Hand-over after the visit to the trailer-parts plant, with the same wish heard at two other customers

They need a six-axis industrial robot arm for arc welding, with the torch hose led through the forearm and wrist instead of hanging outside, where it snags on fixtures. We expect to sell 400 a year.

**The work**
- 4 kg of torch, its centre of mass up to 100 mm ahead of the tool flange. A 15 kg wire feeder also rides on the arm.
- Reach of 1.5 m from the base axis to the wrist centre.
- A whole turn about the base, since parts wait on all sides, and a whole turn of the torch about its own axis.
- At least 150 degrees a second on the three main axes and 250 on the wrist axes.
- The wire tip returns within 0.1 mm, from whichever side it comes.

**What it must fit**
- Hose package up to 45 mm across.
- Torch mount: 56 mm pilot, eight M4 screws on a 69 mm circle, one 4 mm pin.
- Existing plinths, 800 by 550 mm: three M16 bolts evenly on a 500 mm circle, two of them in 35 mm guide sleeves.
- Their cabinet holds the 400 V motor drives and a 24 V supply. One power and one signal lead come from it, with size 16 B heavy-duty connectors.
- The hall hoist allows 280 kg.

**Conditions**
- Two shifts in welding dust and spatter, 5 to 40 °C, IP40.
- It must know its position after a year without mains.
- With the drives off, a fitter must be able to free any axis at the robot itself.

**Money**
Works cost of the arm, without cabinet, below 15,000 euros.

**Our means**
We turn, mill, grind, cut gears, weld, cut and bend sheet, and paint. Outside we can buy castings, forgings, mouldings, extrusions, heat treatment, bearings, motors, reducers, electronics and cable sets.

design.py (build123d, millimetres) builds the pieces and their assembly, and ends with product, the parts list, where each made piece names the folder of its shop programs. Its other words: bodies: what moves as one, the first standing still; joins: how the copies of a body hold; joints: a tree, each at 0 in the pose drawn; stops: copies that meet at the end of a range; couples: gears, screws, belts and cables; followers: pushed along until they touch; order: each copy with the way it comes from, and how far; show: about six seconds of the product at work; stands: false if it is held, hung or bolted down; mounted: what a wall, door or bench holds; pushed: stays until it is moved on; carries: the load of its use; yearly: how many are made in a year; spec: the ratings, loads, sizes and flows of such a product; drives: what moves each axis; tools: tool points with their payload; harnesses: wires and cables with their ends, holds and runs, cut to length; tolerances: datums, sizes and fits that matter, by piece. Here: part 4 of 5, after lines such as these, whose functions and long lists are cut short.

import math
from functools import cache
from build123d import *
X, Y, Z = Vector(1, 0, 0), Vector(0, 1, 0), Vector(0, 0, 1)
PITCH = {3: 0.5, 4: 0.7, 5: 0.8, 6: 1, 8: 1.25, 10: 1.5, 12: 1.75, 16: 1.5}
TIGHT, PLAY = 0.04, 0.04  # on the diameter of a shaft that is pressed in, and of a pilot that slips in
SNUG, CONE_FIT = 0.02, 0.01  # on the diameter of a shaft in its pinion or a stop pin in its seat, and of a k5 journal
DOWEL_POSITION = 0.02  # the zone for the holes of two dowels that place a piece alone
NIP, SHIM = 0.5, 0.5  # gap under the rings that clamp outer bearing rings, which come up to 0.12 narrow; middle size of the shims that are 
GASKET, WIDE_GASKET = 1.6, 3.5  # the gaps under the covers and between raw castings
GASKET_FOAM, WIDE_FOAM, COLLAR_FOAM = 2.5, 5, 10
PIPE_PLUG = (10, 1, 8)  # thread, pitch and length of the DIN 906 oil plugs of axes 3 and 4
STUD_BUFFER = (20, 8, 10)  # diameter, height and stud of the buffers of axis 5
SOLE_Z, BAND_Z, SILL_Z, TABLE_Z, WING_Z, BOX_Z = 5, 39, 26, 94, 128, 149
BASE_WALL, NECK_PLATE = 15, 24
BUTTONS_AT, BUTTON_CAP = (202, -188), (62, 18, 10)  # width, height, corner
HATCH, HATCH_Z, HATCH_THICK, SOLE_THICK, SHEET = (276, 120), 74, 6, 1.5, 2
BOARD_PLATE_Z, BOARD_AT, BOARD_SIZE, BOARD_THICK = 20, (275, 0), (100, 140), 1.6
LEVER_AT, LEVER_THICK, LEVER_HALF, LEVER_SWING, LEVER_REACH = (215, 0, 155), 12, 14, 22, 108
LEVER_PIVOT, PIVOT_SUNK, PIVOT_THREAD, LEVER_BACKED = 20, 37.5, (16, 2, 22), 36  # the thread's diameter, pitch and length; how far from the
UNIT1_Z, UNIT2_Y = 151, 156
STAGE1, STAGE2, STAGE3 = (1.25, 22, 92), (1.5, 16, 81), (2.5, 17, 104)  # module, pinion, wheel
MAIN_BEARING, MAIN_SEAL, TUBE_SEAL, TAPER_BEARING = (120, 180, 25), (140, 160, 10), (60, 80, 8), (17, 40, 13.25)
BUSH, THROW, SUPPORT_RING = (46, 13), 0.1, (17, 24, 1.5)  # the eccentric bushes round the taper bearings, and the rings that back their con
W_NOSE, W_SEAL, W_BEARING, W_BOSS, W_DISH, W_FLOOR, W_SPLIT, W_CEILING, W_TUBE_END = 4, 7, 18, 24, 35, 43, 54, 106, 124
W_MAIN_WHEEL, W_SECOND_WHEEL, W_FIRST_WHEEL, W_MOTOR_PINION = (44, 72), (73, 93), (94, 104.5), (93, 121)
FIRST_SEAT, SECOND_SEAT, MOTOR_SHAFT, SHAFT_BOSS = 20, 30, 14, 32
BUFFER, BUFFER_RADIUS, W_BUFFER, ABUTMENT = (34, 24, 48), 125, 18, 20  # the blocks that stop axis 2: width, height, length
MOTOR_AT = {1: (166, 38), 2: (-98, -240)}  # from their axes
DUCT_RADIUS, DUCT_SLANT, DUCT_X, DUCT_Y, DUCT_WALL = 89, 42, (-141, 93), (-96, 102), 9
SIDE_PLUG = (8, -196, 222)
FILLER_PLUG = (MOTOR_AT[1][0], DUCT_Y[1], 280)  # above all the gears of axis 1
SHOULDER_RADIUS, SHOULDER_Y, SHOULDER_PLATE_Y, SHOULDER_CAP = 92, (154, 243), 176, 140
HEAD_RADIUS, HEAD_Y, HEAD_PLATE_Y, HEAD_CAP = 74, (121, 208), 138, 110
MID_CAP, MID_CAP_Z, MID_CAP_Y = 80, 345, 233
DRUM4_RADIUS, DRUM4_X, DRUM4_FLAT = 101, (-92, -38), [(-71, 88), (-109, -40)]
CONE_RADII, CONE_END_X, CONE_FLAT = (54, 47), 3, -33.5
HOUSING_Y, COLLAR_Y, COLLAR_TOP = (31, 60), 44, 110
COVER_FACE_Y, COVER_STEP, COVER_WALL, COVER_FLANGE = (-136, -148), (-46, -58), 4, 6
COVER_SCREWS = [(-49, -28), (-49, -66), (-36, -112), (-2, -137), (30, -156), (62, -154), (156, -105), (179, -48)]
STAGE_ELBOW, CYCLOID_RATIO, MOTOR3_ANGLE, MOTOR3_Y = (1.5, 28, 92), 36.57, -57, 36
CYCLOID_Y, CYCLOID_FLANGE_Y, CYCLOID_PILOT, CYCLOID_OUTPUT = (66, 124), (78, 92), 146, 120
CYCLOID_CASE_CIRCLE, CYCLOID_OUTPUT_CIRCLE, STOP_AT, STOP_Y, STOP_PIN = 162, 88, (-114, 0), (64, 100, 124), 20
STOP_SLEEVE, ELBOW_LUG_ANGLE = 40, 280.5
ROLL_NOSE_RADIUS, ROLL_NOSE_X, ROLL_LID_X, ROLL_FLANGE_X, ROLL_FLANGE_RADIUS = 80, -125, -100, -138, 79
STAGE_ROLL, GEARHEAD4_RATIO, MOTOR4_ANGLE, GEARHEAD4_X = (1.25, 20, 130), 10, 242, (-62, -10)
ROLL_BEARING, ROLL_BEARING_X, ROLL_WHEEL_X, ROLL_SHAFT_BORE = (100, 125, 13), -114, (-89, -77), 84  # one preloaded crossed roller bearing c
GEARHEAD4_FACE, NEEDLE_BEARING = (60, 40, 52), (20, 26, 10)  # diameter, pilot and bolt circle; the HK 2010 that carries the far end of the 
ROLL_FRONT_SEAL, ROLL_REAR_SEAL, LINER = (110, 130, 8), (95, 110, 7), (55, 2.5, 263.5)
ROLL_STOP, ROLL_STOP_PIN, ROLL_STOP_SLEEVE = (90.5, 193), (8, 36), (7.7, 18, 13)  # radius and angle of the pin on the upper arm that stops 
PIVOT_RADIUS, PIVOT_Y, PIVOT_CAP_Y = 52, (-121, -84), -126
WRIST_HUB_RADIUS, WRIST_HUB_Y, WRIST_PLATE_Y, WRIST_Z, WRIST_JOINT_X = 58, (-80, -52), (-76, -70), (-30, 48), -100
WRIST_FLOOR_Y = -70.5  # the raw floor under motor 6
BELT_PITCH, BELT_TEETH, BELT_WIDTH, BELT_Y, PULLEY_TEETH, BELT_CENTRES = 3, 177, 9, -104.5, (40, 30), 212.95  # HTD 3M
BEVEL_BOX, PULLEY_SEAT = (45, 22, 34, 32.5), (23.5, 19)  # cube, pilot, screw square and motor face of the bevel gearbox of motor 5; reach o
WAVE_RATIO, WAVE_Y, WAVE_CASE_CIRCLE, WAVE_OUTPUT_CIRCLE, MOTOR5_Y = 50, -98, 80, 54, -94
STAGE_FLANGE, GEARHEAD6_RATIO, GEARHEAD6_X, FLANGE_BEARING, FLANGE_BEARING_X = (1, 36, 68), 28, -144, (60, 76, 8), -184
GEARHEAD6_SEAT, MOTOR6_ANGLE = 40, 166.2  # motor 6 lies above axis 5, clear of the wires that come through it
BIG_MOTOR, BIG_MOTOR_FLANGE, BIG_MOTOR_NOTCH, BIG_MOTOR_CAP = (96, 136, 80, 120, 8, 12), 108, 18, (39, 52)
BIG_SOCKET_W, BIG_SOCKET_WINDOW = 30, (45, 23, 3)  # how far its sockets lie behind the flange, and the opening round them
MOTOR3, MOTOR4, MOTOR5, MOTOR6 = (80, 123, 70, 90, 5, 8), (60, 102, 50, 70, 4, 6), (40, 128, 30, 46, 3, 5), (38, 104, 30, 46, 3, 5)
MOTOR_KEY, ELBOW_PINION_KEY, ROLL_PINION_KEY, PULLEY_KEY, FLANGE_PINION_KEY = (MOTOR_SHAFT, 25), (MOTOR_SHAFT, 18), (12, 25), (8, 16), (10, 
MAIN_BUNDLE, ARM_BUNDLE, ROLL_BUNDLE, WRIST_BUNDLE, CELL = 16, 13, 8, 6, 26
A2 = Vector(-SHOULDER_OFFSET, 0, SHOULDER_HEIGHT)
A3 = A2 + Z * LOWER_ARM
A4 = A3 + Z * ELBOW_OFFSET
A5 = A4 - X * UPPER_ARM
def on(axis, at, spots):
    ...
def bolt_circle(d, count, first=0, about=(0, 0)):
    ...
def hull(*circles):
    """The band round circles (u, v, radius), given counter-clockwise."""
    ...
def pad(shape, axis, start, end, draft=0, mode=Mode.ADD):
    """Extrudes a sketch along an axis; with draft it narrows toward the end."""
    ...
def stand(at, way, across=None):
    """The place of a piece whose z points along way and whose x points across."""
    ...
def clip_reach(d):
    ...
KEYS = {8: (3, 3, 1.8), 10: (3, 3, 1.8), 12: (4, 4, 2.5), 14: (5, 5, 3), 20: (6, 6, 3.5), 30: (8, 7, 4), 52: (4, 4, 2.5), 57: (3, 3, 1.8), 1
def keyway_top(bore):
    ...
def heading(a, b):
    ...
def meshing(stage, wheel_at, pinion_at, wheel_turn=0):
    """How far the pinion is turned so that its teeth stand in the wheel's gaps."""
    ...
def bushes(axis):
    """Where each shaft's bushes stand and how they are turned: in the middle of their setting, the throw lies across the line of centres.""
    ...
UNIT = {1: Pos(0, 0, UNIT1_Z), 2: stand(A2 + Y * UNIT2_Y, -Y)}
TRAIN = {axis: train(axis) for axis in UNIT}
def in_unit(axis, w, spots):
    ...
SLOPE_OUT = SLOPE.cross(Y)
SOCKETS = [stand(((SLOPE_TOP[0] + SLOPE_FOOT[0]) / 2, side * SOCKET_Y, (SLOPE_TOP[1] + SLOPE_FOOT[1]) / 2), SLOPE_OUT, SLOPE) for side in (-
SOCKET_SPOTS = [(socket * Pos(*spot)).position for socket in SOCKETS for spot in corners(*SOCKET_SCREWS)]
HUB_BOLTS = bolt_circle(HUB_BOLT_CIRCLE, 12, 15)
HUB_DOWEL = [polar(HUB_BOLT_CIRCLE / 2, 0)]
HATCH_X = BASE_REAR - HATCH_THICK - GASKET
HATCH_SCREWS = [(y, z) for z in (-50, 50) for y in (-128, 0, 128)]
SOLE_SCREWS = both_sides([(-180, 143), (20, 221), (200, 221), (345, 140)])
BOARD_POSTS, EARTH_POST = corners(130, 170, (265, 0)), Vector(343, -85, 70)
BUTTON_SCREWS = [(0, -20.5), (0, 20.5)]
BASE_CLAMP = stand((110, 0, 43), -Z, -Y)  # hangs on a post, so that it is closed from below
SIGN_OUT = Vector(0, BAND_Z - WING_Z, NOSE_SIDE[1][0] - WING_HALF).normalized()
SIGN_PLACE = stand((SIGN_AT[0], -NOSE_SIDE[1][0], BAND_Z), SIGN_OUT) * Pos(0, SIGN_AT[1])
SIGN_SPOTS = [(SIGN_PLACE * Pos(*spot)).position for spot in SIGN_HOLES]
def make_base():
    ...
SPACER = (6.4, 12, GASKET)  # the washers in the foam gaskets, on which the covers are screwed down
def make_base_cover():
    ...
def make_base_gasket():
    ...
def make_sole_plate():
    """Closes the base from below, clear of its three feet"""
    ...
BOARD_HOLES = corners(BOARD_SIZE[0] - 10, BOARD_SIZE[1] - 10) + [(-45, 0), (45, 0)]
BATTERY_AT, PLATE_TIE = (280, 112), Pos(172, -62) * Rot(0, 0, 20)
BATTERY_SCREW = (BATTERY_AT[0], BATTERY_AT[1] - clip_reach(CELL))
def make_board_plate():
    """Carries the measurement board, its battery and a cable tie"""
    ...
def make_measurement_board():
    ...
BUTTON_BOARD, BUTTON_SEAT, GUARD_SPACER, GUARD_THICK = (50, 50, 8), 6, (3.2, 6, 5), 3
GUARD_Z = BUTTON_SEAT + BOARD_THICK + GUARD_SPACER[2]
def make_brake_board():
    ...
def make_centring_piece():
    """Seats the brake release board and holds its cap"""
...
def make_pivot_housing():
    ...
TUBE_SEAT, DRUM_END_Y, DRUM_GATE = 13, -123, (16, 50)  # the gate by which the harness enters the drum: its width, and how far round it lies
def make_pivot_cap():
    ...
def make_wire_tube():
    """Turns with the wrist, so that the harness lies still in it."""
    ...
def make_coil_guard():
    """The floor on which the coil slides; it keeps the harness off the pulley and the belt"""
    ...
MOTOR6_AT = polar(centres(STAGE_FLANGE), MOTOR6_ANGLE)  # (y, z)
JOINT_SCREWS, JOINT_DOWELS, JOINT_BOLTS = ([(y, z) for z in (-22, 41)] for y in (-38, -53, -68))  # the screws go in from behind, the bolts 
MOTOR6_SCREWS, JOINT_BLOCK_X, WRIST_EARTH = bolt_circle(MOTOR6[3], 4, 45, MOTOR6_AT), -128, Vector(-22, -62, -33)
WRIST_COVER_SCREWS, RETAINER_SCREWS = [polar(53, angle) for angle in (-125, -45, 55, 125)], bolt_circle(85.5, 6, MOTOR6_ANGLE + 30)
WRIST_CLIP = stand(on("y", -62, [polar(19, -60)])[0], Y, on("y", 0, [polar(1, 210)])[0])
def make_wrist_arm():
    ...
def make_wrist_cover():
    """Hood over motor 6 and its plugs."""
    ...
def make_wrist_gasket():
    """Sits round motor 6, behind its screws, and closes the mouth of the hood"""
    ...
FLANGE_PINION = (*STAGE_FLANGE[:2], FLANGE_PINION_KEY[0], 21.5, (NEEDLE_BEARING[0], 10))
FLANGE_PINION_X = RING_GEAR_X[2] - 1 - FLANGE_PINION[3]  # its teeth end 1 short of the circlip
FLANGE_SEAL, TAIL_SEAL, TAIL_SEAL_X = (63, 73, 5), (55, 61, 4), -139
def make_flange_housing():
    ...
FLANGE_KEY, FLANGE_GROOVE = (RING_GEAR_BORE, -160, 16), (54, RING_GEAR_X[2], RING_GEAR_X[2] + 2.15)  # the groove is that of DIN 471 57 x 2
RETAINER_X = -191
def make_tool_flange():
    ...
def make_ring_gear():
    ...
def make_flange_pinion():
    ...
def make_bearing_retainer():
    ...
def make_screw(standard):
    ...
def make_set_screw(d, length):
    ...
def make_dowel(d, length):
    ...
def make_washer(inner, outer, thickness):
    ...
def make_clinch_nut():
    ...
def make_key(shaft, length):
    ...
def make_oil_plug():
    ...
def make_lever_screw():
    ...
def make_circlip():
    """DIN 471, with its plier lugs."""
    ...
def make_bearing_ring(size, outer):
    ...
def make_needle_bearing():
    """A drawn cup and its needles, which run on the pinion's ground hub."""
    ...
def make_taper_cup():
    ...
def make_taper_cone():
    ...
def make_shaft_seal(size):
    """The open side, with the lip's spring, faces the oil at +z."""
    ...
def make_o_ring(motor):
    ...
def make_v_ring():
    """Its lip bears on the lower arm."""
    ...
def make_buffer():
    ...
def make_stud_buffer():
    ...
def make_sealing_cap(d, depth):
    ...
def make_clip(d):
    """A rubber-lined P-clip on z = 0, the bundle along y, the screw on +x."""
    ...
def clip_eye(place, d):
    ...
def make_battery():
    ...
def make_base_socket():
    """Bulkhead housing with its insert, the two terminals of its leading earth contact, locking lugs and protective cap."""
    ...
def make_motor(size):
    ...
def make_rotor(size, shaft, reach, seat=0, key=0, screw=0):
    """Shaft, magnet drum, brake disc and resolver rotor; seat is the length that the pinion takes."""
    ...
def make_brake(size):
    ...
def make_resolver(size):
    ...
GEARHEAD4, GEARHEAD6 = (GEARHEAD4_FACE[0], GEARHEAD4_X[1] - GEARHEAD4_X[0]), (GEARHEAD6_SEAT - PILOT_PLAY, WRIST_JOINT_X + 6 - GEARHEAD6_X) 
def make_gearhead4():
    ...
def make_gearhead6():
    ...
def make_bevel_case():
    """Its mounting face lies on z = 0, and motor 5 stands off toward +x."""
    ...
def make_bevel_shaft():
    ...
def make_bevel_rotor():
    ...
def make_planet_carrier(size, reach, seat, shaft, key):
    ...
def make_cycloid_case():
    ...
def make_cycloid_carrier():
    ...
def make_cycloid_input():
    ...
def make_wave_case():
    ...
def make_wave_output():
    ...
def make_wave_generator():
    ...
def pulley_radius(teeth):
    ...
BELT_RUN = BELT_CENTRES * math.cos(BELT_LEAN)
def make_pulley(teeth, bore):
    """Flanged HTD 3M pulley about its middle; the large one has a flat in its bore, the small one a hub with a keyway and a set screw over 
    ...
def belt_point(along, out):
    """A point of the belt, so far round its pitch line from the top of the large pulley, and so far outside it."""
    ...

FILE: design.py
def make_belt():
    tooth = [(-1, -0.38), (-0.45, -1.5), (0.45, -1.5), (1, -0.38)]
    inside = Wire.make_polygon([belt_point((k + 0.5) * BELT_PITCH + u, out) for k in range(BELT_TEETH) for u, out in tooth])
    back = hull(*[(x, 0, pulley_radius(teeth) + 0.8) for x, teeth in zip((0, BELT_CENTRES), PULLEY_TEETH)])
    with BuildPart() as belt:
        pad(Face(back.face().outer_wire(), [inside]), "z", -BELT_WIDTH / 2, BELT_WIDTH / 2)
    return belt.part


# ---------------------------------------------------------------- places
FLIP = Rot(180, 0, 0)
ROLL, TOOL = stand(A4, X), stand(A5, X)
ELBOW, TILT = stand(A3, -Y), stand(A5, -Y)
HATCH_PLACE = stand((HATCH_X, 0, HATCH_Z), X)
BOARD_Z = BOARD_PLATE_Z + 10
BUTTON_PLACE = Pos(*BUTTONS_AT, WING_Z)


def on_shaft(axis, shaft, w=0):
    spot, angle = TRAIN[axis][shaft]
    return UNIT[axis] * Pos(*spot, w) * Rot(0, 0, angle)


def shaft3(y):
    return ELBOW * Pos(*MOTOR3_AT, -y) * Rot(0, 0, meshing(STAGE_ELBOW, (0, 0), MOTOR3_AT))


def shaft4(x):
    return ROLL * Pos(*MOTOR4_AT, x) * Rot(0, 0, meshing(STAGE_ROLL, (0, 0), MOTOR4_AT))


def shaft6(x):
    return TOOL * Pos(*MOTOR6_AT, x) * Rot(0, 0, meshing(STAGE_FLANGE, (0, 0), MOTOR6_AT))


PULLEY_TURNS = (heading((0, 0), belt_point((BELT_TEETH - 0.5) * BELT_PITCH, 0)), heading(MOTOR5_AT, belt_point((BELT_RUN // BELT_PITCH + 2.5) * BELT_PITCH, 0)))
WAVE_SHAFT, SHAFT5 = TILT * Rot(0, 0, PULLEY_TURNS[0]), TILT * Pos(*MOTOR5_AT) * Rot(0, 0, PULLEY_TURNS[1])
MOTOR_PLACE = {1: UNIT[1] * Pos(*MOTOR_AT[1], MOTOR_W[1]) * FLIP, 2: UNIT[2] * Pos(*MOTOR_AT[2], MOTOR_W[2]) * FLIP * Rot(0, 0, 180), 3: ELBOW * Pos(*MOTOR3_AT, -MOTOR3_Y) * FLIP,
               4: ROLL * Pos(*MOTOR4_AT, GEARHEAD4_X[1]) * FLIP, 5: stand(A5 + (BELT_CENTRES + BEVEL_BOX[3], MOTOR5_Y + BEVEL_BOX[0] / 2, 0), -X), 6: TOOL * Pos(*MOTOR6_AT, WRIST_JOINT_X + 6) * FLIP}
BEVEL_PLACE = TILT * Pos(*MOTOR5_AT, -MOTOR5_Y)
MOTOR_SIZE = {1: BIG_MOTOR, 2: BIG_MOTOR, 3: MOTOR3, 4: MOTOR4, 5: MOTOR5, 6: MOTOR6}
TAPER_PLACES = [place for axis in UNIT for shaft in ("final", "first")
                for place in (on_shaft(axis, shaft, W_FLOOR - TAPER_BEARING[2]), on_shaft(axis, shaft, W_CEILING + TAPER_BEARING[2]) * FLIP)]
BUSH_PLACES = [UNIT[axis] * Pos(*spot) * Rot(0, 0, angle) * end for axis in UNIT for spot, angle in bushes(axis)
               for end in (Pos(0, 0, W_FLOOR - TAPER_BEARING[2]), Pos(0, 0, W_CEILING + TAPER_BEARING[2] + SHIM) * FLIP)]
BATTERY_CLIP = stand((*BATTERY_AT, BOARD_PLATE_Z + SHEET), Z, -Y)
ARM_CLAMP = stand(A2 + (0, ARM_CLIP_Y, MID_CAP_Z), Y)
BEAM_CLAMPS = [stand(A5 + at, -Y, -Z) for at in BEAM_CLIPS]
ARM_EARTHS = [*[(A3 + spot, -Y) for spot in on("y", PLUG_POST_Y, HOUSING_EARTHS)], (A5 + BEAM_EARTH, -Y), (A5 + WRIST_EARTH, Y)]
STOP_PLACE, ROLL_STOP_PLACE = stand(A3 + on("y", 0, [STOP_AT])[0], Y), stand(A5 + STOP_BOSS, X)
OUT = {1: -Z, 2: Y}  # from the motor of a gear unit toward its output


def row(spots, way, origin=(0, 0, 0)):
    return [stand(Vector(origin) + spot, way) for spot in spots]


def unit_row(w, spots, way=1):
    return [place for axis in UNIT for place in row(in_unit(axis, w, spots), OUT[axis] * way)]


# Oil: axis 1 is filled to 9 under the lower edge of its filler, the middle of its upper taper rollers; axis 2 to its upper plug, 13 above the lowest point of the main seal's lip;
# axis 3 to its upper plug; axis 4 by measure to 50 under the axis, over its pinion and lowest rollers
PIPE_PLUGS = [*[Pos(A3) * port for port in HOUSING_PORTS], Pos(A4) * ROLL_FILLER]
PLUG_RING = (16.2, 20, 1.5)
OIL_PLUGS = [stand(SIDE_PLUG, -Y), *row(in_unit(1, W_PLUG, [DRAIN_AT]), -Z), *row([*in_unit(2, W_PLUG, COVER_PLUGS), Vector(FILLER_PLUG)], Y)]
SPACERS = {"Base": [HATCH_PLACE * Pos(*spot) for spot in HATCH_SCREWS], "Frame": row(on("y", DUCT_Y[0], DUCT_SCREWS), -Y), "Housing": row(on("y", HOUSING_Y[0], COVER_SCREWS), -Y, A3)}
# The earth screws bear on their lugs through conical spring washers, DIN 6796, on seats that are scraped bare. The washers are drawn pressed flat
LUG, EARTH_WASHER = 0.8, {"Earth": (6.4, 14, 1.5), "Arm earth": (5.3, 11, 1.2)}
EARTHS = {name: [stand(at + way * LUG, way) for at, way in seats] for name, seats in (("Earth", [(EARTH_POST, X), (A2 + ARM_EARTH, Y)]), ("Arm earth", ARM_EARTHS))}

# Cap screws are of class 12.9. All screws take medium thread locker, dowels retaining compound, and the joint faces of all gear cases, which meet metal to metal, anaerobic flange sealant
# The screws of the rings that clamp outer bearing rings are drawn up crosswise in three rounds: M6 to 6 N m, M5 to 3.5 and M3 to 0.8.
# Screws: standard, and the places of the faces under their heads
SCREWS = {
    "Base screw": ("ISO4762 M10x40", row(on("z", UNIT1_Z - NECK_PLATE, HUB_BOLTS), -Z)),
    "Base cover screw": ("ISO10642 M6x16", [HATCH_PLACE * Pos(*spot, GASKET + HATCH_THICK) for spot in HATCH_SCREWS]),
    "Sole screw": ("ISO7380 M4x8", row(on("z", SOLE_Z - SOLE_THICK, SOLE_SCREWS), -Z)),
    "Board plate screw": ("ISO7380 M6x12", row(on("z", BOARD_PLATE_Z, BOARD_POSTS), -Z)),
    "Board screw": ("ISO4762 M3x8", row(on("z", BOARD_Z + BOARD_THICK, BOARD_HOLES), Z, BOARD_AT)),
    "Button unit screw": ("ISO10642 M3x25", [BUTTON_PLACE * Pos(*spot, GUARD_Z + GUARD_THICK) for spot in BUTTON_SCREWS]),
    "Socket screw": ("ISO4762 M4x12", row(SOCKET_SPOTS, SLOPE_OUT, SLOPE_OUT * 4)),
    "Sign screw": ("ISO7380 M4x8", row(SIGN_SPOTS, SIGN_OUT, SIGN_OUT * SHEET)),
    "Clamp screw": ("ISO4762 M6x12", [place * Pos(clip_reach(d), 0, 2) for place, d in ((BASE_CLAMP, MAIN_BUNDLE), (BATTERY_CLIP, CELL), (FRAME_CLAMP, MAIN_BUNDLE), (ARM_CLAMP, ARM_BUNDLE), (Pos(A3) * ELBOW_CLAMP, ARM_BUNDLE))]),
    "Earth screw": ("ISO4762 M6x14", [place * Pos(0, 0, EARTH_WASHER["Earth"][2]) for place in EARTHS["Earth"]]),
    "Clamp ring screw": ("ISO4762 M6x20", unit_row(W_FLOOR + CLAMP_RING[3] - CLAMP_SINK, CLAMP_SCREWS, -1)),
    "Main wheel screw": ("ISO4762 M10x45", unit_row(W_MAIN_WHEEL[1], WHEEL_BOLTS, -1)),
    "Pan bolt": ("ISO4762 M8x35", row(in_unit(1, W_DISH, PAN_BOLTS), -Z)),
    "Pan screw": ("ISO7380 M8x25", row(in_unit(1, W_SPLIT - PAN_THICK, PAN_SCREWS), -Z)),
    "Gear cover screw": ("ISO7380 M8x20", row(in_unit(2, W_SPLIT - GEAR_COVER_THICK, GEAR_COVER_SCREWS), Y)),
    "Big motor screw": ("ISO4762 M8x25", [place for axis in UNIT for place in row(in_unit(axis, MOTOR_W[axis] + BIG_MOTOR[5], BIG_MOTOR_SCREWS[axis]), -OUT[axis])]),
    "Pinion screw": ("ISO7380 M5x10", [*[on_shaft(axis, "motor", W_MOTOR_PINION[0] - 1.5) * FLIP for axis in UNIT], shaft3(ELBOW_PINION_Y + 1.5) * FLIP]),
    "Roll pinion screw": ("ISO7380 M4x10", [shaft4(ROLL_PINION_X - 1) * FLIP]), "Flange pinion screw": ("ISO7380 M4x10", [shaft6(FLANGE_PINION_X - 1) * FLIP]),
    "Frame cover screw": ("ISO7380 M6x20", row(on("y", DUCT_COVER_Y[1] + 3.5, DUCT_SCREWS), -Y)),
    "Buffer screw": ("ISO4762 M6x30", [UNIT[2] * back for back in BUFFER_BACKS]),
    "Terminal cover screw": ("ISO7380 M4x16", row(on("y", POCKET_Y[0] - HATCH_THICK, POCKET_SCREWS), -Y)),
    "Plug hood screw": ("ISO4762 M5x50", row(on("z", PLUG_HOOD_Z[1], PLUG_HOOD_SCREWS), Z)),
    "Shoulder screw": ("ISO4762 M10x40", row(on("y", SHOULDER_PLATE_Y + SHOULDER_WASHER, HUB_BOLTS), Y, A2)),
    "Elbow screw": ("ISO4762 M8x30", row(on("y", HEAD_PLATE_Y + ELBOW_WASHER, ELBOW_BOLTS), Y, A3)),
    "Reducer 3 screw": ("ISO4762 M6x20", row(on("y", CYCLOID_FLANGE_Y[1] - 6, CYCLOID_SCREWS), Y, A3)),
    "Motor 3 screw": ("ISO4762 M5x16", row(on("y", MOTOR3_Y - MOTOR3[5], MOTOR3_SCREWS), -Y, A3)),
    "Bracket screw": ("ISO4762 M5x10", [*row(on("y", PLUG_POST_Y - BRACKET_THICK, PLUG_POSTS), -Y, A3), stand(A3 + ROLL_CLAMP_SCREW + Z * 2, Z)]),
    "Stay screw": ("ISO4762 M5x12", row(on("x", STAY_X + STAY_THICK, STAY_SCREWS), X, A3)),
    "Arm earth screw": ("ISO4762 M5x12", [place * Pos(0, 0, EARTH_WASHER["Arm earth"][2]) for place in EARTHS["Arm earth"]]),
    "Housing cover screw": ("ISO4762 M6x18", row(on("y", COVER_RIM_Y - COVER_FLANGE, COVER_SCREWS), -Y, A3)),
    "Reducer 4 screw": ("ISO4762 M5x16", row(on("x", DRUM4_X[0] + GEARHEAD4_SINK, GEARHEAD4_SCREWS), -X, A4)),
    "Motor 4 screw": ("ISO4762 M4x12", row(on("x", GEARHEAD4_X[1] + MOTOR4[5], bolt_circle(MOTOR4[3], 4, 45, MOTOR4_AT)), X, A4)),
    "Cone screw": ("ISO10642 M4x12", row(on("x", DRUM4_X[1] - 5, CONE_SCREWS), -X, A4)),
    "Roll lid screw": ("ISO4762 M5x20", row(on("x", ROLL_LID_X, ROLL_SCREWS), -X, A4)),
    "Roll ring screw": ("ISO10642 M5x20", row(on("x", ROLL_RING[3], ROLL_RING_SCREWS), X, A4)),
    "Upper arm screw": ("ISO4762 M6x22", row(on("x", BEAM_X[1], ARM_SCREWS), -X, A5)),
    "Beam screw": ("ISO4762 M6x20", row(on("x", PIVOT_FLANGE_X, BEAM_SCREWS), -X, A5)),
    "Motor 5 screw": ("ISO10642 M4x10", [BEVEL_PLACE * Pos(*spot, MOTOR_PLATE) for spot in BEVEL_SCREWS]),
    "Motor plate screw": ("ISO4762 M5x12", row(on("y", MOTOR5_Y - MOTOR_PLATE, MOTOR5_POSTS), -Y, A5)),
    "Beam clip screw": ("ISO4762 M5x10", [place * Pos(clip_reach(d), 0, 2) for place, d in zip(BEAM_CLAMPS, (WRIST_BUNDLE, ROLL_BUNDLE))]),
    "Wrist clip screw": ("ISO4762 M5x10", [Pos(A5) * WRIST_CLIP * Pos(clip_reach(WRIST_BUNDLE), 0, 2)]),
    "Side cover screw": ("ISO4762 M5x16", row(on("y", SIDE_SCREW_Y, SIDE_SCREWS), -Y, A5)),
    "Reducer 5 screw": ("ISO4762 M4x20", row(on("y", WAVE_Y + 12, WAVE_SCREWS), Y, A5)),
    "Pivot cap screw": ("ISO10642 M3x10", row(on("y", PIVOT_CAP_Y + 1, CAP_SCREWS), -Y, A5)),
    "Coil guard screw": ("ISO10642 M3x10", row(on("y", COIL_GUARD_Y[1], COIL_GUARD_SCREWS), -Y, A5)),
    "Wrist screw": ("ISO10642 M4x12", row(on("y", WRIST_FLOOR_Y, WRIST_SCREWS), Y, A5)),

    "Flange housing screw": ("ISO4762 M4x16", row(on("x", WRIST_JOINT_X + 8, JOINT_SCREWS), X, A5)),
    "Flange housing bolt": ("ISO4762 M4x35", row(on("x", JOINT_BLOCK_X, JOINT_BOLTS), -X, A5)),
    "Motor 6 screw": ("ISO4762 M3x20", row(on("x", WRIST_JOINT_X + 6 + MOTOR6[5], MOTOR6_SCREWS), X, A5)),
    "Wrist cover screw": ("ISO7380 M4x12", row(on("y", WRIST_HUB_Y[1] + 3, WRIST_COVER_SCREWS), Y, A5)),
    "Retainer screw": ("ISO10642 M3x16", row(on("x", RETAINER_X, RETAINER_SCREWS), -X, A5))}
# Dowels: diameter, length, and the places of their middles
DOWELS = {
    "Base dowel": (8, 20, row(on("z", UNIT1_Z, HUB_DOWEL), Z)),
    "Wheel dowel": (8, 20, unit_row(W_FLOOR, WHEEL_DOWEL)), "Case dowel": (8, 20, [place for axis in UNIT for place in row(in_unit(axis, W_SPLIT + 4, CASE_DOWELS[axis]), OUT[axis])]),
    "Shoulder dowel": (8, 20, row(on("y", UNIT2_Y, HUB_DOWEL), Y, A2)), "Elbow dowel": (6, 16, row(on("y", CYCLOID_Y[1], ELBOW_DOWEL), Y, A3)),
    "Roll lid dowel": (6, 16, row(on("x", DRUM4_X[0] + 2, ROLL_DOWELS), X, A4)), "Upper arm dowel": (6, 16, row(on("x", ROOT_X, ARM_DOWEL), X, A5)),
    "Beam dowel": (6, 16, row(on("x", BEAM_X[0], BEAM_DOWELS), X, A5)), "Wrist dowel": (4, 12, row(on("x", WRIST_JOINT_X, JOINT_DOWELS), X, A5))}


def screws(name):
    standard, places = SCREWS[name]
    return [place * make_screw(standard) for place in places]


def dowel_holes(d, x, spots):
    return {"features": [{"at": [x, *spot], "d": d, "size": "H7", "position": DOWEL_POSITION} for spot in spots]}


def dowels(name):
    d, length, places = DOWELS[name]
    return [place * Pos(0, 0, -length / 2) * make_dowel(d, length) for place in places]


def each(piece, places):
    return [place * piece for place in places]


def both(piece, w=0, shaft=None):
    """A piece of the gear units, once for axis 1 and once for axis 2."""
    return each(piece, [on_shaft(axis, shaft, w) if shaft else UNIT[axis] * Pos(0, 0, w) for axis in UNIT])


if __name__ == "__main__":
    assembly = Compound(children=[
        Location() * make_base(),  # Base
        HATCH_PLACE * Pos(0, 0, (GASKET - GASKET_FOAM) / 2) * make_base_gasket(),  # Base gasket
        *each(make_washer(*SPACER), SPACERS["Base"]),  # Base spacer
        HATCH_PLACE * Pos(0, 0, GASKET) * make_base_cover(),  # Base cover
        Pos(0, 0, SOLE_Z - SOLE_THICK) * make_sole_plate(),  # Sole plate
        Pos(0, 0, BOARD_PLATE_Z) * make_board_plate(),  # Board plate
        *each(make_washer(3, 4.2, 10), row(on("z", BOARD_PLATE_Z, BOARD_HOLES), Z, BOARD_AT)),  # Standoff
        Pos(*BOARD_AT, BOARD_Z) * make_measurement_board(),  # Measurement board
        stand(clip_eye(BATTERY_CLIP, CELL), X) * make_battery(),  # Battery
        BATTERY_CLIP * make_clip(CELL),  # Battery clip
        *each(make_clip(MAIN_BUNDLE), [BASE_CLAMP, FRAME_CLAMP]),  # Main clamp
        *each(make_clinch_nut(), [stand((*BATTERY_SCREW, BOARD_PLATE_Z), -Z), stand(A3 + ELBOW_CLAMP_SCREW - X * STAY_THICK, -X)]),  # Clamp nut
        BUTTON_PLACE * make_centring_piece(),  # Centring piece
        BUTTON_PLACE * Pos(0, 0, BUTTON_SEAT) * make_brake_board(),  # Brake release board
        *each(make_washer(*GUARD_SPACER), [BUTTON_PLACE * Pos(*spot, BUTTON_SEAT + BOARD_THICK) for spot in BUTTON_SCREWS]),  # Guard spacer
        BUTTON_PLACE * Pos(0, 0, GUARD_Z) * make_button_guard(),  # Button guard
        BUTTON_PLACE * make_button_cap(),  # Button cap
        SIGN_PLACE * make_warning_sign(),  # Warning sign
        SOCKETS[0] * make_base_socket(),  # Power socket
        SOCKETS[1] * make_base_socket(),  # Signal socket
        Pos(LEVER_AT) * make_stop_lever(),  # Stop lever
        Pos(LEVER_AT) * Pos(0, 0, -PIVOT_SUNK) * make_lever_screw(),  # Lever screw
        Location() * make_frame(),  # Frame
        stand(Y * DUCT_Y[0], -Y) * make_frame_gasket(),  # Frame gasket
        *each(make_washer(*SPACER), SPACERS["Frame"]),  # Frame spacer
        Location() * make_frame_cover(),  # Frame cover
        stand(Y * POCKET_Y[0], -Y) * make_terminal_cover(),  # Terminal cover
        MOTOR_PLACE[2] * stand((-BIG_MOTOR[0] / 2, 0, -BIG_SOCKET_W), -X) * make_motor_collar(),  # Motor collar
        stand(X * PLUG_HOOD_X[0], X) * make_plug_hood(),  # Plug hood
        stand(X * (PLUG_HOOD_X[0] - (GASKET + GASKET_FOAM) / 2), X) * make_hood_gasket(),  # Hood gasket
        UNIT[1] * make_oil_pan(),  # Oil pan
        UNIT[2] * make_gear_cover(),  # Gear cover
        *both(make_output_hub()),  # Output hub
        *both(make_hub_shim(), W_BEARING - SHIM),  # Hub shim
        *both(make_cable_tube()),  # Cable tube
        *both(make_main_wheel()),  # Main wheel
        *both(make_bearing_ring(MAIN_BEARING, True), W_BEARING),  # Main bearing outer ring
        *both(make_bearing_ring(MAIN_BEARING, False), W_BEARING),  # Main bearing inner ring
        *both(make_clamp_ring(), W_FLOOR),  # Clamp ring
        *both(make_shaft_seal(MAIN_SEAL), W_SEAL),  # Main seal
        *each(make_shaft_seal(TUBE_SEAL), unit_row(W_CEILING + 12, [(0, 0)])),  # Tube seal
        *both(make_final_shaft(), 0, "final"),  # Final pinion shaft
        *both(make_second_wheel(), W_SECOND_WHEEL[0], "final"),  # Second wheel
        *both(make_key(*SECOND_KEY[::2]), SECOND_KEY[1], "final"),  # Second wheel key
        *both(make_first_shaft(), 0, "first"),  # First pinion shaft
        *both(make_first_wheel(), W_FIRST_WHEEL[0], "first"),  # First wheel
        *both(make_key(*FIRST_KEY[::2]), FIRST_KEY[1], "first"),  # First wheel key
        *each(make_washer(*SUPPORT_RING), [on_shaft(axis, "first", w) for axis in UNIT for w in (W_FLOOR, W_FIRST_WHEEL[1])]),  # Support ring
        *each(make_eccentric_bush(), BUSH_PLACES),  # Eccentric bush
        *each(make_taper_cup(), TAPER_PLACES),  # Taper bearing cup
        *each(make_taper_cone(), TAPER_PLACES),  # Taper bearing cone
        *each(make_washer(28, 39.9, SHIM), [place * FLIP for place in TAPER_PLACES[1::2]]),  # Shim
        *both(make_motor_pinion(), W_MOTOR_PINION[0], "motor"),  # Motor pinion
        *both(make_key(*MOTOR_KEY), sum(W_MOTOR_PINION) / 2, "motor"),  # Motor key
        *each(make_washer(5.3, 20, 1.5), [place * FLIP for place in SCREWS["Pinion screw"][1]]),  # Pinion washer
        *each(make_o_ring(BIG_MOTOR), [MOTOR_PLACE[axis] * Pos(0, 0, 3.8) for axis in UNIT]),  # Motor O-ring
        MOTOR_PLACE[1] * make_motor(BIG_MOTOR),  # Motor 1
        on_shaft(1, "motor", MOTOR_W[1]) * FLIP * make_rotor(BIG_MOTOR, MOTOR_SHAFT, MOTOR_W[1] - W_MOTOR_PINION[0], MOTOR_PINION[3], MOTOR_KEY[1], 5),  # Rotor 1
        MOTOR_PLACE[1] * make_brake(BIG_MOTOR),  # Brake 1
        MOTOR_PLACE[1] * make_resolver(BIG_MOTOR),  # Resolver 1
        MOTOR_PLACE[2] * make_motor(BIG_MOTOR),  # Motor 2
        on_shaft(2, "motor", MOTOR_W[2]) * FLIP * make_rotor(BIG_MOTOR, MOTOR_SHAFT, MOTOR_W[2] - W_MOTOR_PINION[0], MOTOR_PINION[3], MOTOR_KEY[1], 5),  # Rotor 2
        MOTOR_PLACE[2] * make_brake(BIG_MOTOR),  # Brake 2
        MOTOR_PLACE[2] * make_resolver(BIG_MOTOR),  # Resolver 2
        *each(make_washer(*PLUG_RING), OIL_PLUGS),  # Plug ring
        *each(make_oil_plug(), [place * Pos(0, 0, PLUG_RING[2]) for place in OIL_PLUGS]),  # Oil plug
        UNIT[2] * make_v_ring(),  # V-ring
        *each(make_buffer(), [UNIT[2] * back * FLIP * Pos(0, 0, ABUTMENT) for back in BUFFER_BACKS]),  # Buffer
        Pos(A2) * make_lower_arm(),  # Lower arm
        stand(A2 + Y * SHOULDER_PLATE_Y, Y) * make_shoulder_washer(),  # Shoulder washer
        stand(A3 + Y * HEAD_PLATE_Y, Y) * make_elbow_washer(),  # Elbow washer
        stand(A2 + Y * SHOULDER_Y[1], Y) * make_sealing_cap(SHOULDER_CAP, 10),  # Shoulder cap
        stand(A2 + (0, MID_CAP_Y, MID_CAP_Z), Y) * make_sealing_cap(MID_CAP, 8),  # Middle cap
        stand(A3 + Y * HEAD_Y[1], Y) * make_sealing_cap(HEAD_CAP, 8),  # Elbow cap
        *each(make_clip(ARM_BUNDLE), [ARM_CLAMP, Pos(A3) * ELBOW_CLAMP]),  # Arm clamp
        Pos(A3) * make_arm_housing(),  # Arm housing
        ELBOW * Pos(0, 0, -HOUSING_Y[0]) * make_housing_gasket(),  # Housing gasket
        *each(make_washer(*SPACER), SPACERS["Housing"]),  # Housing spacer
        stand(A3 + X * DRUM4_X[1], X) * make_front_gasket(),  # Front gasket
        Pos(A4 + Z * (CONE_FLAT - WIDE_FOAM)) * make_cone_gasket(),  # Cone gasket
        Pos(A3) * make_housing_cover(),  # Housing cover
        STOP_PLACE * Pos(0, 0, STOP_Y[0]) * make_dowel(STOP_PIN + SNUG, STOP_Y[2] - STOP_Y[0]),  # Stop pin
        STOP_PLACE * Pos(0, 0, STOP_Y[1]) * make_washer(STOP_PIN - 0.5, STOP_SLEEVE, STOP_Y[2] - STOP_Y[1]),  # Stop sleeve
        stand(A3 + STOP_LOCK - X * (STOP_PIN / 2 + 10), -X) * make_set_screw(6, 10),  # Stop set screw
        Pos(A3) * make_plug_bracket(),  # Plug bracket
        stand(A3 + X * STAY_X, X) * make_clip_stay(),  # Clip stay
        stand(A3, Y) * make_cycloid_case(),  # Reducer 3 case
        stand(A3, Y) * make_cycloid_carrier(),  # Reducer 3 carrier
        stand(A3, Y) * make_cycloid_input(),  # Reducer 3 input
        stand(A3, Y) * make_elbow_tube(),  # Elbow tube
        stand(A3 + Y * 43, Y) * make_shaft_seal(ELBOW_SEAL),  # Elbow seal
        ELBOW * Pos(0, 0, -ELBOW_WHEEL_Y) * make_elbow_wheel(),  # Elbow wheel
        ELBOW * Pos(0, 0, -ELBOW_MESH_Y) * make_key(CYCLOID_INPUT, 8),  # Elbow wheel key
        shaft3(ELBOW_PINION_Y) * make_elbow_pinion(),  # Elbow pinion
        shaft3(ELBOW_PINION_Y - ELBOW_PINION[3] / 2) * make_key(*ELBOW_PINION_KEY),  # Elbow pinion key
        MOTOR_PLACE[3] * Pos(0, 0, 3.8) * make_o_ring(MOTOR3),  # Motor 3 O-ring
        MOTOR_PLACE[3] * make_motor(MOTOR3),  # Motor 3
        shaft3(MOTOR3_Y) * FLIP * make_rotor(MOTOR3, MOTOR_SHAFT, ELBOW_PINION_Y - MOTOR3_Y, ELBOW_PINION[3], ELBOW_PINION_KEY[1], 5),  # Rotor 3
        MOTOR_PLACE[3] * make_brake(MOTOR3),  # Brake 3
        MOTOR_PLACE[3] * make_resolver(MOTOR3),  # Resolver 3
        ROLL * Pos(*MOTOR4_AT, GEARHEAD4_X[0]) * Rot(0, 0, MOTOR4_ANGLE) * FLIP * make_gearhead4(),  # Reducer 4 case
        shaft4(GEARHEAD4_X[0]) * FLIP * make_planet_carrier(GEARHEAD4, GEARHEAD4_X[0] - ROLL_PINION_X, ROLL_PINION[3], *ROLL_PINION_KEY),  # Reducer 4 carrier
        MOTOR_PLACE[4] * make_motor(MOTOR4),  # Motor 4
        MOTOR_PLACE[4] * make_rotor(MOTOR4, 8, 12.5, 8),  # Rotor 4
        MOTOR_PLACE[4] * make_brake(MOTOR4),  # Brake 4
        MOTOR_PLACE[4] * make_resolver(MOTOR4),  # Resolver 4
        shaft4(ROLL_PINION_X + ROLL_PINION[3]) * FLIP * make_roll_pinion(),  # Roll pinion
        shaft4(ROLL_PINION_X + ROLL_PINION[3] / 2) * make_key(*ROLL_PINION_KEY),  # Roll pinion key
        shaft4(ROLL_PINION_X - 1) * make_washer(4.3, 16, 1),  # Roll pinion washer
        Pos(A4) * make_roll_lid(),  # Roll lid
        *each(make_set_screw(*PIPE_PLUG[::2]), PIPE_PLUGS),  # Pipe plug
        ROLL * make_hollow_shaft(),  # Hollow shaft
        ROLL * make_roll_wheel(),  # Roll wheel
        ROLL * Pos(0, 0, ROLL_KEY[1]) * make_key(*ROLL_KEY[::2]),  # Roll wheel key
        ROLL * make_roll_nut(),  # Roll locknut
        ROLL * stand((NUT_THREAD[0] / 2 + 6, 0, sum(NUT_X) / 2), X) * make_set_screw(3, 6),  # Locknut set screw
        ROLL * make_roll_clamp_ring(),  # Roll clamp ring
        ROLL * Pos(0, 0, ROLL_BEARING_X) * make_bearing_ring(ROLL_BEARING, True),  # Roll bearing outer ring
        ROLL * Pos(0, 0, ROLL_BEARING_X) * make_bearing_ring(ROLL_BEARING, False),  # Roll bearing inner ring
        *each(make_needle_bearing(), [shaft4(ROLL_PINION_X), shaft6(FLANGE_PINION_X)]),  # Needle bearing
        ROLL * Pos(0, 0, ROLL_NOSE_X) * make_shaft_seal(ROLL_FRONT_SEAL),  # Roll front seal
        ROLL * Pos(0, 0, DRUM4_X[1] - 5) * FLIP * make_shaft_seal(ROLL_REAR_SEAL),  # Roll rear seal
        ROLL * make_inlet_cone(),  # Inlet cone
        ROLL * make_inlet_ring(),  # Inlet ring
        ROLL * Pos(0, 0, -2 - LINER[2]) * make_hose_liner(),  # Hose liner
        Pos(A5) * make_upper_arm(),  # Upper arm
        ROLL_STOP_PLACE * Pos(0, 0, -ROLL_PIN_SEAT) * make_dowel(ROLL_STOP_PIN[0] + SNUG, ROLL_STOP_PIN[1]),  # Roll stop pin
        ROLL_STOP_PLACE * make_washer(*ROLL_STOP_SLEEVE),  # Roll stop sleeve
        Pos(A5) * make_side_cover(),  # Side cover
        *each(make_clip(ROLL_BUNDLE), [Pos(A3) * ROLL_CLAMP, BEAM_CLAMPS[1]]),  # Roll clamp
        *each(make_clip(WRIST_BUNDLE), [BEAM_CLAMPS[0], Pos(A5) * WRIST_CLIP]),  # Wrist clamp
        BEVEL_PLACE * make_motor_plate(),  # Motor plate
        BEVEL_PLACE * make_bevel_case(),  # Bevel gearbox case
        SHAFT5 * Pos(0, 0, -MOTOR5_Y) * make_bevel_shaft(),  # Bevel gearbox shaft
        MOTOR_PLACE[5] * make_motor(MOTOR5),  # Motor 5
        MOTOR_PLACE[5] * make_bevel_rotor(),  # Rotor 5
        MOTOR_PLACE[5] * make_brake(MOTOR5),  # Brake 5
        MOTOR_PLACE[5] * make_resolver(MOTOR5),  # Resolver 5
        SHAFT5 * Pos(0, 0, -BELT_Y) * make_pulley(PULLEY_TEETH[1], PULLEY_KEY[0]),  # Motor pulley
        SHAFT5 * Pos(0, 0, PULLEY_SEAT[0] - PULLEY_SEAT[1] / 2 - MOTOR5_Y) * make_key(*PULLEY_KEY),  # Motor pulley key
        SHAFT5 * stand((keyway_top(PULLEY_KEY[0]) - 0.2, 0, 9.5 - BELT_Y), X) * make_dowel(4, 5),  # Pulley set screw
        WAVE_SHAFT * Pos(0, 0, -BELT_Y) * make_pulley(PULLEY_TEETH[0], 20 - TIGHT),  # Reducer pulley
        TILT * Pos(0, 0, -BELT_Y) * make_belt(),  # Belt
        Pos(A5) * make_pivot_housing(),  # Pivot housing
        *each(make_stud_buffer(), [Pos(A5) * place for place in TILT_BUFFERS]),  # Wrist buffer
        TILT * Pos(0, 0, -PIVOT_Y[0]) * make_pivot_cap(),  # Pivot cap
        TILT * FLIP * make_wave_case(),  # Reducer 5 case
        TILT * FLIP * make_wave_output(),  # Reducer 5 output
        WAVE_SHAFT * FLIP * make_wave_generator(),  # Reducer 5 wave generator
        TILT * Rot(0, 0, COIL_START[1] + COIL_WRAP + DRUM_GATE[1]) * FLIP * make_wire_tube(),  # Wire tube
        TILT * Pos(0, 0, -COIL_GUARD_Y[0]) * make_coil_guard(),  # Coil guard
        Pos(A5) * make_wrist_arm(),  # Wrist arm
        Pos(A5) * make_wrist_cover(),  # Wrist cover
        MOTOR_PLACE[6] * Pos(0, 0, -MOTOR6[5] - MOTOR6[4] - GASKET_FOAM) * make_wrist_gasket(),  # Wrist gasket
        Pos(A5) * make_flange_housing(),  # Flange housing
        TOOL * Pos(*MOTOR6_AT, GEARHEAD6_X) * FLIP * make_gearhead6(),  # Reducer 6 case
        shaft6(GEARHEAD6_X) * FLIP * make_planet_carrier(GEARHEAD6, GEARHEAD6_X - FLANGE_PINION_X, FLANGE_PINION[3], *FLANGE_PINION_KEY),  # Reducer 6 carrier
        MOTOR_PLACE[6] * make_motor(MOTOR6),  # Motor 6
        MOTOR_PLACE[6] * make_rotor(MOTOR6, 6, 12.5, 8),  # Rotor 6
        MOTOR_PLACE[6] * make_brake(MOTOR6),  # Brake 6
        MOTOR_PLACE[6] * make_resolver(MOTOR6),  # Resolver 6
        shaft6(FLANGE_PINION_X + FLANGE_PINION[3]) * FLIP * make_flange_pinion(),  # Flange pinion

        shaft6(FLANGE_PINION_X + FLANGE_PINION[3] / 2) * make_key(*FLANGE_PINION_KEY),  # Flange pinion key
        shaft6(FLANGE_PINION_X - 1) * make_washer(4.3, 16, 1),  # Flange pinion washer
        TOOL * make_ring_gear(),  # Ring gear
        TOOL * Pos(0, 0, FLANGE_KEY[1]) * make_key(*FLANGE_KEY[::2]),  # Ring gear key
        TOOL * Pos(0, 0, FLANGE_GROOVE[1]) * make_circlip(),  # Circlip
        TOOL * Pos(0, 0, FLANGE_BEARING_X) * make_bearing_ring(FLANGE_BEARING, True),  # Flange bearing outer ring
        TOOL * Pos(0, 0, FLANGE_BEARING_X) * make_bearing_ring(FLANGE_BEARING, False),  # Flange bearing inner ring
        TOOL * Pos(0, 0, RETAINER_X + 1.5) * make_shaft_seal(FLANGE_SEAL),  # Flange seal
        TOOL * Pos(0, 0, TAIL_SEAL_X) * FLIP * make_shaft_seal(TAIL_SEAL),  # Tail seal
        TOOL * make_bearing_retainer(),  # Bearing retainer
        TOOL * make_tool_flange(),  # Tool flange
        *screws("Base screw"),  # Base screw
        *screws("Base cover screw"),  # Base cover screw
        *screws("Sole screw"),  # Sole screw
        *screws("Board plate screw"),  # Board plate screw
        *screws("Board screw"),  # Board screw
        *screws("Button unit screw"),  # Button unit screw
        *screws("Socket screw"),  # Socket screw
        *screws("Sign screw"),  # Sign screw
        *screws("Clamp screw"),  # Clamp screw
        *screws("Earth screw"),  # Earth screw
        *screws("Arm earth screw"),  # Arm earth screw
        *each(make_washer(*EARTH_WASHER["Earth"]), EARTHS["Earth"]),  # Earth washer
        *each(make_washer(*EARTH_WASHER["Arm earth"]), EARTHS["Arm earth"]),  # Arm earth washer
        *screws("Clamp ring screw"),  # Clamp ring screw
        *screws("Main wheel screw"),  # Main wheel screw
        *screws("Pan bolt"),  # Pan bolt
        *screws("Pan screw"),  # Pan screw
        *screws("Gear cover screw"),  # Gear cover screw
        *screws("Big motor screw"),  # Big motor screw
        *screws("Pinion screw"),  # Pinion screw
        *screws("Roll pinion screw"),  # Roll pinion screw
        *screws("Flange pinion screw"),  # Flange pinion screw
        *screws("Frame cover screw"),  # Frame cover screw
        *screws("Buffer screw"),  # Buffer screw
        *screws("Terminal cover screw"),  # Terminal cover screw
        *screws("Plug hood screw"),  # Plug hood screw
        *screws("Shoulder screw"),  # Shoulder screw
        *screws("Elbow screw"),  # Elbow screw
        *screws("Reducer 3 screw"),  # Reducer 3 screw
        *screws("Motor 3 screw"),  # Motor 3 screw
        *screws("Bracket screw"),  # Bracket screw
        *screws("Stay screw"),  # Stay screw
        *screws("Housing cover screw"),  # Housing cover screw
        *screws("Reducer 4 screw"),  # Reducer 4 screw
        *screws("Motor 4 screw"),  # Motor 4 screw
        *screws("Cone screw"),  # Cone screw
        *screws("Roll lid screw"),  # Roll lid screw
        *screws("Roll ring screw"),  # Roll ring screw
        *screws("Upper arm screw"),  # Upper arm screw
        *screws("Beam screw"),  # Beam screw
        *screws("Motor 5 screw"),  # Motor 5 screw
        *screws("Motor plate screw"),  # Motor plate screw
        *screws("Beam clip screw"),  # Beam clip screw
        *screws("Wrist clip screw"),  # Wrist clip screw
        *screws("Side cover screw"),  # Side cover screw
        *screws("Reducer 5 screw"),  # Reducer 5 screw
        *screws("Pivot cap screw"),  # Pivot cap screw
        *screws("Coil guard screw"),  # Coil guard screw
        *screws("Wrist screw"),  # Wrist screw
        *screws("Flange housing screw"),  # Flange housing screw
        *screws("Flange housing bolt"),  # Flange housing bolt
        *screws("Motor 6 screw"),  # Motor 6 screw
        *screws("Wrist cover screw"),  # Wrist cover screw
        *screws("Retainer screw"),  # Retainer screw
        *dowels("Base dowel"),  # Base dowel
        *dowels("Wheel dowel"),  # Wheel dowel
        *dowels("Case dowel"),  # Case dowel
        *dowels("Shoulder dowel"),  # Shoulder dowel
        *dowels("Elbow dowel"),  # Elbow dowel
        *dowels("Roll lid dowel"),  # Roll lid dowel
        *dowels("Upper arm dowel"),  # Upper arm dowel
        *dowels("Beam dowel"),  # Beam dowel
        *dowels("Wrist dowel"),  # Wrist dowel
    ])


# ---------------------------------------------------------------- product
ORANGE = "#ff7f1e paint"
IRON, CAST_ALUMINIUM, BAR_ALUMINIUM = "cast iron", "aluminium A356", "aluminium 6061-T6"
GEAR_STEEL, SHAFT_STEEL, PLATE_STEEL, GALVANISED = "case-hardening steel 16MnCr5", "alloy steel 42CrMo4", "mild steel S235", "galvanised steel DX51D"
MADE = [
    (IRON, ORANGE, ["Base"]), ("ductile iron", ORANGE, ["Frame", "Oil pan", "Gear cover"]),
    (CAST_ALUMINIUM, ORANGE, ["Frame cover", "Lower arm", "Arm housing", "Housing cover", "Roll lid", "Upper arm", "Side cover", "Pivot housing", "Wrist arm", "Flange housing"]),
    (BAR_ALUMINIUM, ORANGE, ["Inlet cone", "Pivot cap", "Bearing retainer", "Plug hood"]), (BAR_ALUMINIUM, "aluminium", ["Inlet ring", "Button guard", "Wire tube"]),
    (GEAR_STEEL, "ground steel", ["Main wheel", "Final pinion shaft", "Second wheel", "First pinion shaft", "First wheel", "Motor pinion", "Elbow wheel", "Elbow pinion", "Roll wheel", "Roll pinion", "Flange pinion", "Ring gear"]),
    (SHAFT_STEEL, "steel", ["Output hub", "Tool flange", "Eccentric bush"]), (SHAFT_STEEL, "blackened steel", ["Hollow shaft"]), ("steel C45", "steel", ["Cable tube", "Elbow tube", "Roll locknut", "Shoulder washer", "Elbow washer", "Clamp ring", "Roll clamp ring"]),
    (PLATE_STEEL, ORANGE, ["Base cover", "Terminal cover"]), ("structural steel S355", ORANGE, ["Stop lever"]), (GALVANISED, "zinc steel", ["Sole plate", "Board plate", "Plug bracket", "Motor plate", "Clip stay"]),
    ("foam", "black rubber", ["Base gasket", "Frame gasket", "Housing gasket", "Front gasket", "Cone gasket", "Motor collar", "Hood gasket", "Wrist gasket"]),
    ("spring steel", "steel", ["Hub shim"]), ("silicone", "#ff7f1e plastic", ["Button cap"]),
    ("acetal (POM)", "white plastic", ["Hose liner", "Coil guard", "Centring piece"]), ("PBT-GF30 V0", ORANGE, ["Wrist cover"]), ("FR4", "green plastic", ["Measurement board", "Brake release board"])]


def bought(name, grams, finish="steel", material="steel", **more):
    return {"bought": name, "material": material, "finish": finish, "grams": grams, **more}


def threads(d, spots, start, end, male=False):
    return [{"male": male, "d": d, "pitch": PITCH[d], "from": [*spot, start], "to": [*spot, end]} for spot in spots]


def end_thread(d, reach):
    return threads(d, [(0, 0)], reach, reach - 12)


def by(size):
    return " x ".join(str(number) for number in size)


def ratio(*stages):
    return math.prod(stage[2] / stage[1] for stage in stages)


def joint_torque(axis, peak):
    gearing, efficiency = DRIVES[axis][5:7]
    return round(min(DRIVES[axis][1 + peak] * gearing * efficiency, REDUCER_TORQUE.get(axis, [math.inf] * 2)[peak]))


# Drives: the motor's watts, rated and peak N m, rated amps and grams; then the joint's ratio, efficiency and degrees a second
DRIVES = {1: (1200, 3.8, 10, 3.6, 5600, ratio(STAGE1, STAGE2, STAGE3), 0.88, 180), 2: (1800, 5.7, 13, 5.2, 6400, ratio(STAGE1, STAGE2, STAGE3), 0.88, 180),
          3: (800, 2.5, 6.3, 2.6, 3400, ratio(STAGE_ELBOW) * CYCLOID_RATIO, 0.8, 180), 4: (300, 0.95, 2.4, 1.1, 1500, ratio(STAGE_ROLL) * GEARHEAD4_RATIO, 0.88, 320),
          5: (150, 0.48, 1.2, 0.7, 900, WAVE_RATIO * PULLEY_TEETH[0] / PULLEY_TEETH[1], 0.67, 380), 6: (100, 0.32, 0.8, 0.5, 520, ratio(STAGE_FLANGE) * GEARHEAD6_RATIO, 0.82, 460)}
BRAKE_TORQUE = dict(zip(DRIVES, (9, 12, 4.5, 1.3, 0.6, 0.35)))
GEARHEAD_TORQUE = {4: (15, 24), 6: (16, 25)}  # rated and peak N m at the pinion; the motors ask 9 and 23 on axis 4, and 8 and 20 on axis 6
REDUCER_TORQUE = {3: (265, 662), 5: (17, 39)}  # rated and peak N m at the joint; the drive is limited to them
REDUCER_TORQUE |= {axis: [torque * ratio(stage) for torque in GEARHEAD_TORQUE[axis]] for axis, stage in ((4, STAGE_ROLL), (6, STAGE_FLANGE))}
GEARED = {axis: f", on a planetary reducer of size {size}, {gearing} to 1, {GEARHEAD_TORQUE[axis][0]} N m" for axis, size, gearing in ((4, GEARHEAD4_FACE[0], GEARHEAD4_RATIO), (6, GEARHEAD6_SEAT, GEARHEAD6_RATIO))}
GEARED[5] = ", on a right-angle bevel gearbox 1 to 1"
OIL_TIGHT = dict.fromkeys((1, 2, 3, 4), ", output sealed for oil by an FKM pressure lip")  # these shafts end in an oil room
MOTOR_NAME = {axis: f"AC servo motor {drive[0]} W, 400 V, with resolver, thermistor and 24 V spring brake of {BRAKE_TORQUE[axis]} N m" + GEARED.get(axis, "") + OIL_TIGHT.get(axis, "")
              for axis, drive in DRIVES.items()}
CYCLOID = f"hollow cycloidal reducer 176 x 58, {CYCLOID_RATIO} to 1, {REDUCER_TORQUE[3][0]} N m, sealed, with main bearings"
WAVE = f"flat hollow strain wave reducer 90 x 22, {WAVE_RATIO} to 1, {REDUCER_TORQUE[5][0]} N m, sealed, with crossed roller bearing"

pieces = {name: {"folder": name.lower().replace(" ", "_"), "material": material, "finish": finish} for material, finish, names in MADE for name in names}
pieces |= {name: {"bought": standard} for name, (standard, _) in SCREWS.items()}
pieces |= {f"{name} spacer": {"bought": "ISO7089 M6"} for name in SPACERS}
pieces |= {f"{name} washer": bought(f"conical lock washer DIN6796 {by(size)}", grams, "zinc steel", "spring steel") for (name, size), grams in zip(EARTH_WASHER.items(), (1.4, 0.7))}
pieces |= {name: {"bought": f"ISO2338 {d}x{length}"} for name, (d, length, _) in DOWELS.items()}
for name in ("Base cover", "Socket", "Pan", "Gear cover", "Big motor", "Frame cover", "Housing cover", "Reducer 3", "Roll lid", "Upper arm", "Beam", "Side cover", "Wrist cover", "Flange housing"):
    pieces[f"{name} screw"]["finish"] = ORANGE
for name, male in (("Hollow shaft", True), ("Roll locknut", False)):
    pieces[name]["threads"] = [{"male": male, "d": NUT_THREAD[0], "pitch": NUT_THREAD[1], "from": [0, 0, NUT_X[1]], "to": [0, 0, NUT_X[0]]}]
for axis, name in MOTOR_NAME.items():
    for part, share, finish in (("Motor", 0.68, ORANGE if axis < 3 else "black paint"), ("Rotor", 0.23, "steel"), ("Brake", 0.06, "zinc steel"), ("Resolver", 0.03, "copper")):
        pieces[f"{part} {axis}"] = bought(name, round(share * DRIVES[axis][4]), finish)
for axis, reach in ((1, MOTOR_W[1] - W_MOTOR_PINION[0]), (2, MOTOR_W[2] - W_MOTOR_PINION[0]), (3, ELBOW_PINION_Y - MOTOR3_Y)):
    pieces[f"Rotor {axis}"]["threads"] = end_thread(5, reach)
for name, kind, size, grams in (("Main", "crossed roller", MAIN_BEARING, 2620), ("Roll", "preloaded crossed roller", ROLL_BEARING, 420), ("Flange", "slim crossed roller", FLANGE_BEARING, 90)):
    pieces |= {f"{name} bearing {part} ring": bought(f"{kind} bearing {by(size)}", round(share * grams), "ground steel", "bearing steel") for part, share in (("outer", 0.57), ("inner", 0.43))}
for name, size, grams in (("Main", MAIN_SEAL, 110), ("Tube", TUBE_SEAL, 39), ("Elbow", ELBOW_SEAL, 12), ("Roll front", ROLL_FRONT_SEAL, 66), ("Roll rear", ROLL_REAR_SEAL, 38), ("Flange", FLANGE_SEAL, 10), ("Tail", TAIL_SEAL, 4)):
    pieces[f"{name} seal"] = bought(f"rotary shaft seal {by(size)}, type A, FKM", grams, "black rubber", "rubber")
for name, shaft, length in (("Second wheel", *SECOND_KEY[::2]), ("First wheel", *FIRST_KEY[::2]), ("Motor", *MOTOR_KEY), ("Elbow wheel", 52, 8), ("Elbow pinion", *ELBOW_PINION_KEY), ("Roll pinion", *ROLL_PINION_KEY),
                            ("Roll wheel", *ROLL_KEY[::2]), ("Motor pulley", *PULLEY_KEY), ("Flange pinion", *FLANGE_PINION_KEY), ("Ring gear", *FLANGE_KEY[::2])):
    pieces[f"{name} key"] = {"bought": f"round-ended parallel key {by((*KEYS[shaft][:2], length))}", "material": "steel C45", "finish": "steel"}
for name, d, depth, grams in (("Shoulder", SHOULDER_CAP, 10, 150), ("Middle", MID_CAP, 8, 50), ("Elbow", HEAD_CAP, 8, 90)):
    pieces[f"{name} cap"] = bought(f"rubber-coated sealing cap {d} x {depth}", grams, ORANGE, "rubber")
for name, d, grams in (("Battery clip", CELL, 18), ("Main clamp", MAIN_BUNDLE, 13), ("Arm clamp", ARM_BUNDLE, 11), ("Roll clamp", ROLL_BUNDLE, 3), ("Wrist clamp", WRIST_BUNDLE, 2.5)):
    pieces[name] = bought(f"P-clip {d} mm, rubber-lined steel", grams, "zinc steel")
pieces["Wrist buffer"] = bought(f"polyurethane stop buffer {by(STUD_BUFFER[:2])}, 95 Shore A, with a steel stud M6", 8, "black rubber", "rubber", threads=threads(6, [(0, 0)], 0, -STUD_BUFFER[2], True))
pieces |= {
    "Standoff": {"bought": "STANDOFF M3x10"}, "Clamp nut": {"bought": "CLINCH M6"}, "Motor O-ring": {"bought": "ORING 75x2"}, "Motor 3 O-ring": {"bought": "ORING 65x2"}, "Locknut set screw": {"bought": "ISO4026 M3x6"},
    "Stop set screw": {"bought": "ISO4026 M6x10"}, "Plug ring": bought("flat sealing ring DIN 7603 16 x 20 x 1.5, copper, for M16", 1.4, "copper", "copper, annealed"),
    "Stop pin": bought("hardened dowel pin 20 m6 x 60, steel, ISO 8734", 146, "ground steel", "hardened steel, 60 HRC"), "Stop sleeve": bought("polyurethane buffer sleeve 40 x 24, bore 19.5, 95 Shore A", 28, "black rubber", "rubber"),
    "Roll stop pin": bought("hardened dowel pin 8 m6 x 36, steel, ISO 8734", 14, "ground steel", "hardened steel, 60 HRC"), "Roll stop sleeve": bought("polyurethane buffer sleeve 18 x 13, bore 7.7, 95 Shore A", 3.2, "#ff7f1e plastic", "rubber"),
